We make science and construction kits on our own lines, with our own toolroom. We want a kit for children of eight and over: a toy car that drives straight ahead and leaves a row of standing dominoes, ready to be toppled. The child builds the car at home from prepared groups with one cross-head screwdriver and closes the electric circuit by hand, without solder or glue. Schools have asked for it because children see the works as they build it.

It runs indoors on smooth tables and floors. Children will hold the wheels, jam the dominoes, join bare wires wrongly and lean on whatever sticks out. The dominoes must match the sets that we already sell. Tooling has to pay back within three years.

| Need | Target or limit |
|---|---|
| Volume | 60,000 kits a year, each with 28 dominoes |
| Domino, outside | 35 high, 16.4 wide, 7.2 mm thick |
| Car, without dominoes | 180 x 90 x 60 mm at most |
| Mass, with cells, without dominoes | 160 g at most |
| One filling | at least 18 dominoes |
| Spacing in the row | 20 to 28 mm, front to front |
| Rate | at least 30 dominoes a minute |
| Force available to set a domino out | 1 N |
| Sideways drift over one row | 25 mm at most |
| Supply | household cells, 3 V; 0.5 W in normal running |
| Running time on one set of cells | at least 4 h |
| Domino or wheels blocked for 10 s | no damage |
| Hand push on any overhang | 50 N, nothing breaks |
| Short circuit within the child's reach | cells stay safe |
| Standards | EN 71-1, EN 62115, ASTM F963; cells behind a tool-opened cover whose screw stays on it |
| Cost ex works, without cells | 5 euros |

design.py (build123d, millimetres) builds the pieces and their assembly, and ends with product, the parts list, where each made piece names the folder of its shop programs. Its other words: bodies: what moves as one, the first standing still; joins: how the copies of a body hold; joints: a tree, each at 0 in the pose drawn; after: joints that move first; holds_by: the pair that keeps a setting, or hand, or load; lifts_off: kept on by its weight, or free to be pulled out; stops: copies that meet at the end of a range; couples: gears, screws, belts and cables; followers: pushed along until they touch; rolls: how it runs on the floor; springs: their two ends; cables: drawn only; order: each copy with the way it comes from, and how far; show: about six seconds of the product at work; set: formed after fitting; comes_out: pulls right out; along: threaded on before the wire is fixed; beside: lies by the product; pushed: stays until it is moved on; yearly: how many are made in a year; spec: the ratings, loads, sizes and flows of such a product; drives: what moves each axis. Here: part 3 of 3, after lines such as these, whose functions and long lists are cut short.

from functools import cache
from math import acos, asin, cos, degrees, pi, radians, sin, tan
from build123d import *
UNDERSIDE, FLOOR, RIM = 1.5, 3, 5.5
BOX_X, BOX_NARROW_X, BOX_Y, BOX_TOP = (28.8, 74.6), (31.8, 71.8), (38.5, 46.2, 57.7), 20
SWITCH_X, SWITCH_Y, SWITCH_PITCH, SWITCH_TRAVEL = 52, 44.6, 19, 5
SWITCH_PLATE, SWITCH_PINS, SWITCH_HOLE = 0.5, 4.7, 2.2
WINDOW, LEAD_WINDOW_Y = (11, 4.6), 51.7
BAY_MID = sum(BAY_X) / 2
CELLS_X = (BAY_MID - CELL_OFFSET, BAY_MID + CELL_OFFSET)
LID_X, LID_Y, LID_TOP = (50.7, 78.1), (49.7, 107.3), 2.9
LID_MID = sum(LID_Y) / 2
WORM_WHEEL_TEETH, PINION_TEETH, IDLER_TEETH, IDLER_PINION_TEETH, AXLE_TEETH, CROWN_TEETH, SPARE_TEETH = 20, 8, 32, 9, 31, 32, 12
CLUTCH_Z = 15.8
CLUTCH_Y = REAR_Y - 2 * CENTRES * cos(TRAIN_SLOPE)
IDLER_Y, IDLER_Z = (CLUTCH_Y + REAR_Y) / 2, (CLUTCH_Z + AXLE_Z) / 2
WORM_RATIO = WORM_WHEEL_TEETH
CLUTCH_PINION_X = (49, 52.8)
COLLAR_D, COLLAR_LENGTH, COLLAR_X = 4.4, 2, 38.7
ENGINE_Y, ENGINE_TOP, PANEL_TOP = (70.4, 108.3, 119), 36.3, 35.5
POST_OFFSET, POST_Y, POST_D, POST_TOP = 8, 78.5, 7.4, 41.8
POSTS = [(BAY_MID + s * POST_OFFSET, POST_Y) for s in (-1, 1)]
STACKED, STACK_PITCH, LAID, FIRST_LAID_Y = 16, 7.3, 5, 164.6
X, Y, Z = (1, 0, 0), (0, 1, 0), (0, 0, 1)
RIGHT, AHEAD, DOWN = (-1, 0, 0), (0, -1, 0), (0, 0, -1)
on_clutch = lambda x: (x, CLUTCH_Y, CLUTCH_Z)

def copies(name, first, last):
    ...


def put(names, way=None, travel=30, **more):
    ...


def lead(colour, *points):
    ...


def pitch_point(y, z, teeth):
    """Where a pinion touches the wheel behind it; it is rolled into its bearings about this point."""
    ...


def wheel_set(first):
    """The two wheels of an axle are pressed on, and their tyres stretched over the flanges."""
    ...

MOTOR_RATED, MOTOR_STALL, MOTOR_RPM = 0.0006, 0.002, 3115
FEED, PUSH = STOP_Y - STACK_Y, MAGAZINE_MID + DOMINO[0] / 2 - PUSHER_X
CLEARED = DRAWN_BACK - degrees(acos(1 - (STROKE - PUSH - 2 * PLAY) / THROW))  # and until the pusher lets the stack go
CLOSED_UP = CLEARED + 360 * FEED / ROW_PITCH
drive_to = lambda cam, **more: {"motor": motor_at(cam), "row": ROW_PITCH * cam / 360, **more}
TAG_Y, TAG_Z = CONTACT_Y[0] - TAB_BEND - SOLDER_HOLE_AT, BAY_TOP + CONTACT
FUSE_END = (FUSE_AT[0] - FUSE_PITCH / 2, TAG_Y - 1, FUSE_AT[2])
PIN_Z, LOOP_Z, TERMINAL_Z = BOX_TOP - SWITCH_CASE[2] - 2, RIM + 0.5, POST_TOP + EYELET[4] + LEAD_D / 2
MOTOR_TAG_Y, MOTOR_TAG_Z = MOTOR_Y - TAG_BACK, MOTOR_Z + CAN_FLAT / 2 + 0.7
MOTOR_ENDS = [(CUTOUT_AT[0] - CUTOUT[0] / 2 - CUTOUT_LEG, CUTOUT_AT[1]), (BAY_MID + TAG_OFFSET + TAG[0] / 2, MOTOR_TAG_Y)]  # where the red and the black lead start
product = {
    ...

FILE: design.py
    "couples": [
        {"follows": "clutch", "drive": "motor", "ratio": 1 / WORM_RATIO, "between": ["Worm wheel-1", "Worm-1"]},
        {"follows": "idler", "drive": "clutch", "ratio": -PINION_TEETH / IDLER_TEETH, "between": ["Idler gear-1", "Worm wheel-1"]},
        {"follows": "rear axle", "drive": "idler", "ratio": -IDLER_PINION_TEETH / AXLE_TEETH, "between": ["Axle gear-1", "Idler gear-1"]},
        {"follows": "cam", "drive": "clutch", "ratio": PINION_TEETH / CROWN_TEETH, "between": ["Crown gear-1", "Clutch pinion-1"]},
    ],
    "followers": [{"joint": "clutch lift", "between": ["Clutch pinion-1", "Clutch disc-1"], "toward": -1}, {"joint": "slider", "between": ["Slider-1", "Cam-1"], "pushed": True}, {"joint": "exit", "between": ["Domino-1", "Slider-1"], "pushed": True}],
    "springs": [{"copy": "Clutch spring-1", "from": ["clutch", on_clutch(COLLAR_X + COLLAR_LENGTH)], "to": ["clutch pinion", on_clutch(CLUTCH_PINION_X[0] - COLLAR_LENGTH)]}],
    "rolls": {"along": AHEAD, "wheels": [["front axle", "Tyre-1"], ["rear axle", "Tyre-3"]], "driven_by": "rear axle"},
    "drives": [{"joint": "motor", "by": ["Motor-1", "Motor shaft-1"], "rated": MOTOR_RATED, "peak": MOTOR_STALL, "speed": 6 * MOTOR_RPM}],
    "beside": copies("Domino", 1, STACKED + LAID),
    "order": [
        put("Body-1"),
        {"group": "minus contact", "steps": [put("End contact-1"), put("Cell spring-1", Y, 10)]},
        put("@minus contact", DOWN, 22),
        put("End contact-2", DOWN, 22),
        put("Fuse-1", Z, 12),
        {"group": "bridge", "steps": [put("Bridge contact-1"), put("Cell spring-2", AHEAD, 10)]},
        put("@bridge", DOWN, 18),
        {"group": "deck", "steps": [put("Switch deck-1"), put(["Switch-1", "Switch knob-1"], DOWN, 12)]},
        put("@deck", Z, 20),
        {"group": "front wheel set", "steps": [put("Front axle-1"), *wheel_set(1)]},
        put("@front wheel set", DOWN, 30),
        {"group": "rear wheel set", "steps": [put("Rear axle-1"), put("Axle gear-1", X, 25), *wheel_set(3)]},
        put("@rear wheel set", Z, 40),
        {"group": "cam and slider", "steps": [put("Cam shaft-1"), put("Crown gear-1", AHEAD, 12), put("Cam-1", Y, 12), put("Slider-1", Y, 12)]},
        put("@cam and slider", Z, 45),
        {"group": "idler", "steps": [put("Idler shaft-1"), put("Idler gear-1", RIGHT, 12)]},
        put("@idler", turn={"at": pitch_point(IDLER_Y, IDLER_Z, IDLER_PINION_TEETH), "axis": X, "angle": -16}, path=[(0, -1.1, 0.35), (0, 0, 30)]),
        {"group": "clutch", "steps": [put("Clutch shaft-1"), put("Worm wheel-1", X, 14), put("Clutch disc-1", RIGHT, 30), put("Clutch pinion-1", RIGHT, 28),
                                       put("Spring seat-1", RIGHT, 22), put("Clutch spring-1", RIGHT, 20), put("Clutch collar-1", RIGHT, 14)]},
        put("@clutch", turn={"at": pitch_point(CLUTCH_Y, CLUTCH_Z, PINION_TEETH), "axis": X, "angle": -17}, path=[(0, -1.3, 0.4), (0, 0, 30)]),
        {"group": "motor", "steps": [put(["Motor-1", "Motor shaft-1", "Thermal cutout-1"]), put("Worm-1", Y, 12)]},
        put("@motor", Z, 30),
        {"group": "cover", "steps": [put("Motor cover-1"), put(copies("Eyelet", 1, 2), Z, 10)]},
        put("@cover", Z, 40),
        put(copies("Screw", 1, 4), Z, 30),
        put(copies("Terminal cap", 1, 2), Z, 12),
        put(copies("Cell", 1, 2), DOWN, 20),
        put("Battery cover-1", turn={"at": (LID_X[1], LID_MID, UNDERSIDE), "axis": Y, "angle": -7}, path=[(-1.6, 0, 0), (0, 0, -15)]),
        put("Captive screw-1", DOWN, 15),
        *[put(name, path=[(0, -40, 0), (0, 0, 40)]) for name in copies("Domino", 1, 4)],
        *[put(name, path=[(0, 30, 0), (0, 0, 40)]) for name in copies("Domino", STACKED - 1, STACKED)[::-1]],
        *[put(name, Z, 40) for name in copies("Domino", 5, STACKED - 2) + copies("Domino", STACKED + 1, STACKED + LAID)],
    ],
    "show": [{"move": drive_to(CLEARED), "seconds": 1.8, "steady": True}, {"move": drive_to(CLOSED_UP, feed=FEED), "seconds": 1.7, "steady": True},
             {"move": drive_to(360), "seconds": 2.4, "steady": True}, {"move": {"switch": SWITCH_TRAVEL}, "seconds": 0.5}],
    # One 3 V rail from two AAA cells, 0.1 A running, 0.16 A at rated torque and 0.42 A stalled. The slide switch, the only control and stop, lies in the plus line:
    # plus contact, fuse, link, switch, red lead, right post, thermal cut-out, motor, left post, black lead, minus contact.
    # The leads are hooked through their lugs and soldered. At the posts their bare ends go on into the eyelets, where the caps wedge them
    # The link is 60 long: it is soldered, and the circuit tested, while the deck lies on its back beside the box. Its loop is then laid in, and the deck glued on
    "cables": [
        lead("red", (FUSE_END, (-0.2, 0, -1)), ((SWITCH_X + 5, FUSE_END[1], LOOP_Z), RIGHT), ((SWITCH_X - 13, LEAD_WINDOW_Y + 2, LOOP_Z), RIGHT), ((SWITCH_X - 17, FUSE_END[1], LOOP_Z + 1), AHEAD),
             ((SWITCH_X - 13, SWITCH_Y + 1.5, LOOP_Z + 2), X), ((SWITCH_X - 4, FUSE_END[1] - 1, LOOP_Z + 2), X), ((SWITCH_X, SWITCH_Y + 0.9, PIN_Z), (0.3, -0.7, 0.6))),
        lead("red", ((SWITCH_X - SWITCH_PINS, SWITCH_Y + 0.9, PIN_Z), Y), ((SWITCH_X - 4, LEAD_WINDOW_Y - 1, BOX_TOP - 3), Z), ((SWITCH_X - 3.5, LEAD_WINDOW_Y, BOX_TOP + 5), (0, 0.15, 1)),
             ((POSTS[0][0] - 2, POST_Y - 14, TERMINAL_Z - 0.5), (0.2, 1, 0.3)), ((POSTS[0][0], POST_Y - 2.6, TERMINAL_Z), Y)),
        lead("black", ((CELLS_X[0], TAG_Y, TAG_Z), (-1, 0.1, 0.8)), ((SWITCH_X + 2.5, LEAD_WINDOW_Y, BOX_TOP + 2), (0, 0.1, 1)),
             ((POSTS[1][0] - 6, POST_Y - 15, TERMINAL_Z - 1), (0.6, 1, 0.4)), ((POSTS[1][0], POST_Y - 2.6, TERMINAL_Z), Y)),
        *[lead(colour, ((*start, MOTOR_TAG_Z), (s, 0, 0)), ((BAY_MID + s * 13.5, MOTOR_TAG_Y, MOTOR_TAG_Z - 0.5), (s, 0, 0)), ((BAY_MID + s * 18.5, MOTOR_TAG_Y - 2, ENGINE_TOP + 0.5), Z),
               ((post[0] + s * 2.6, POST_Y, TERMINAL_Z), (-s, 0, 0))) for colour, s, post, start in zip(("red", "black"), (-1, 1), POSTS, MOTOR_ENDS)],
    ],
    "spec": {"size": [None, None, 50], "grams": 140, "volts": 3, "watts": 0.5, "loads": [{"joint": "slider", "newtons": 1}]},
}
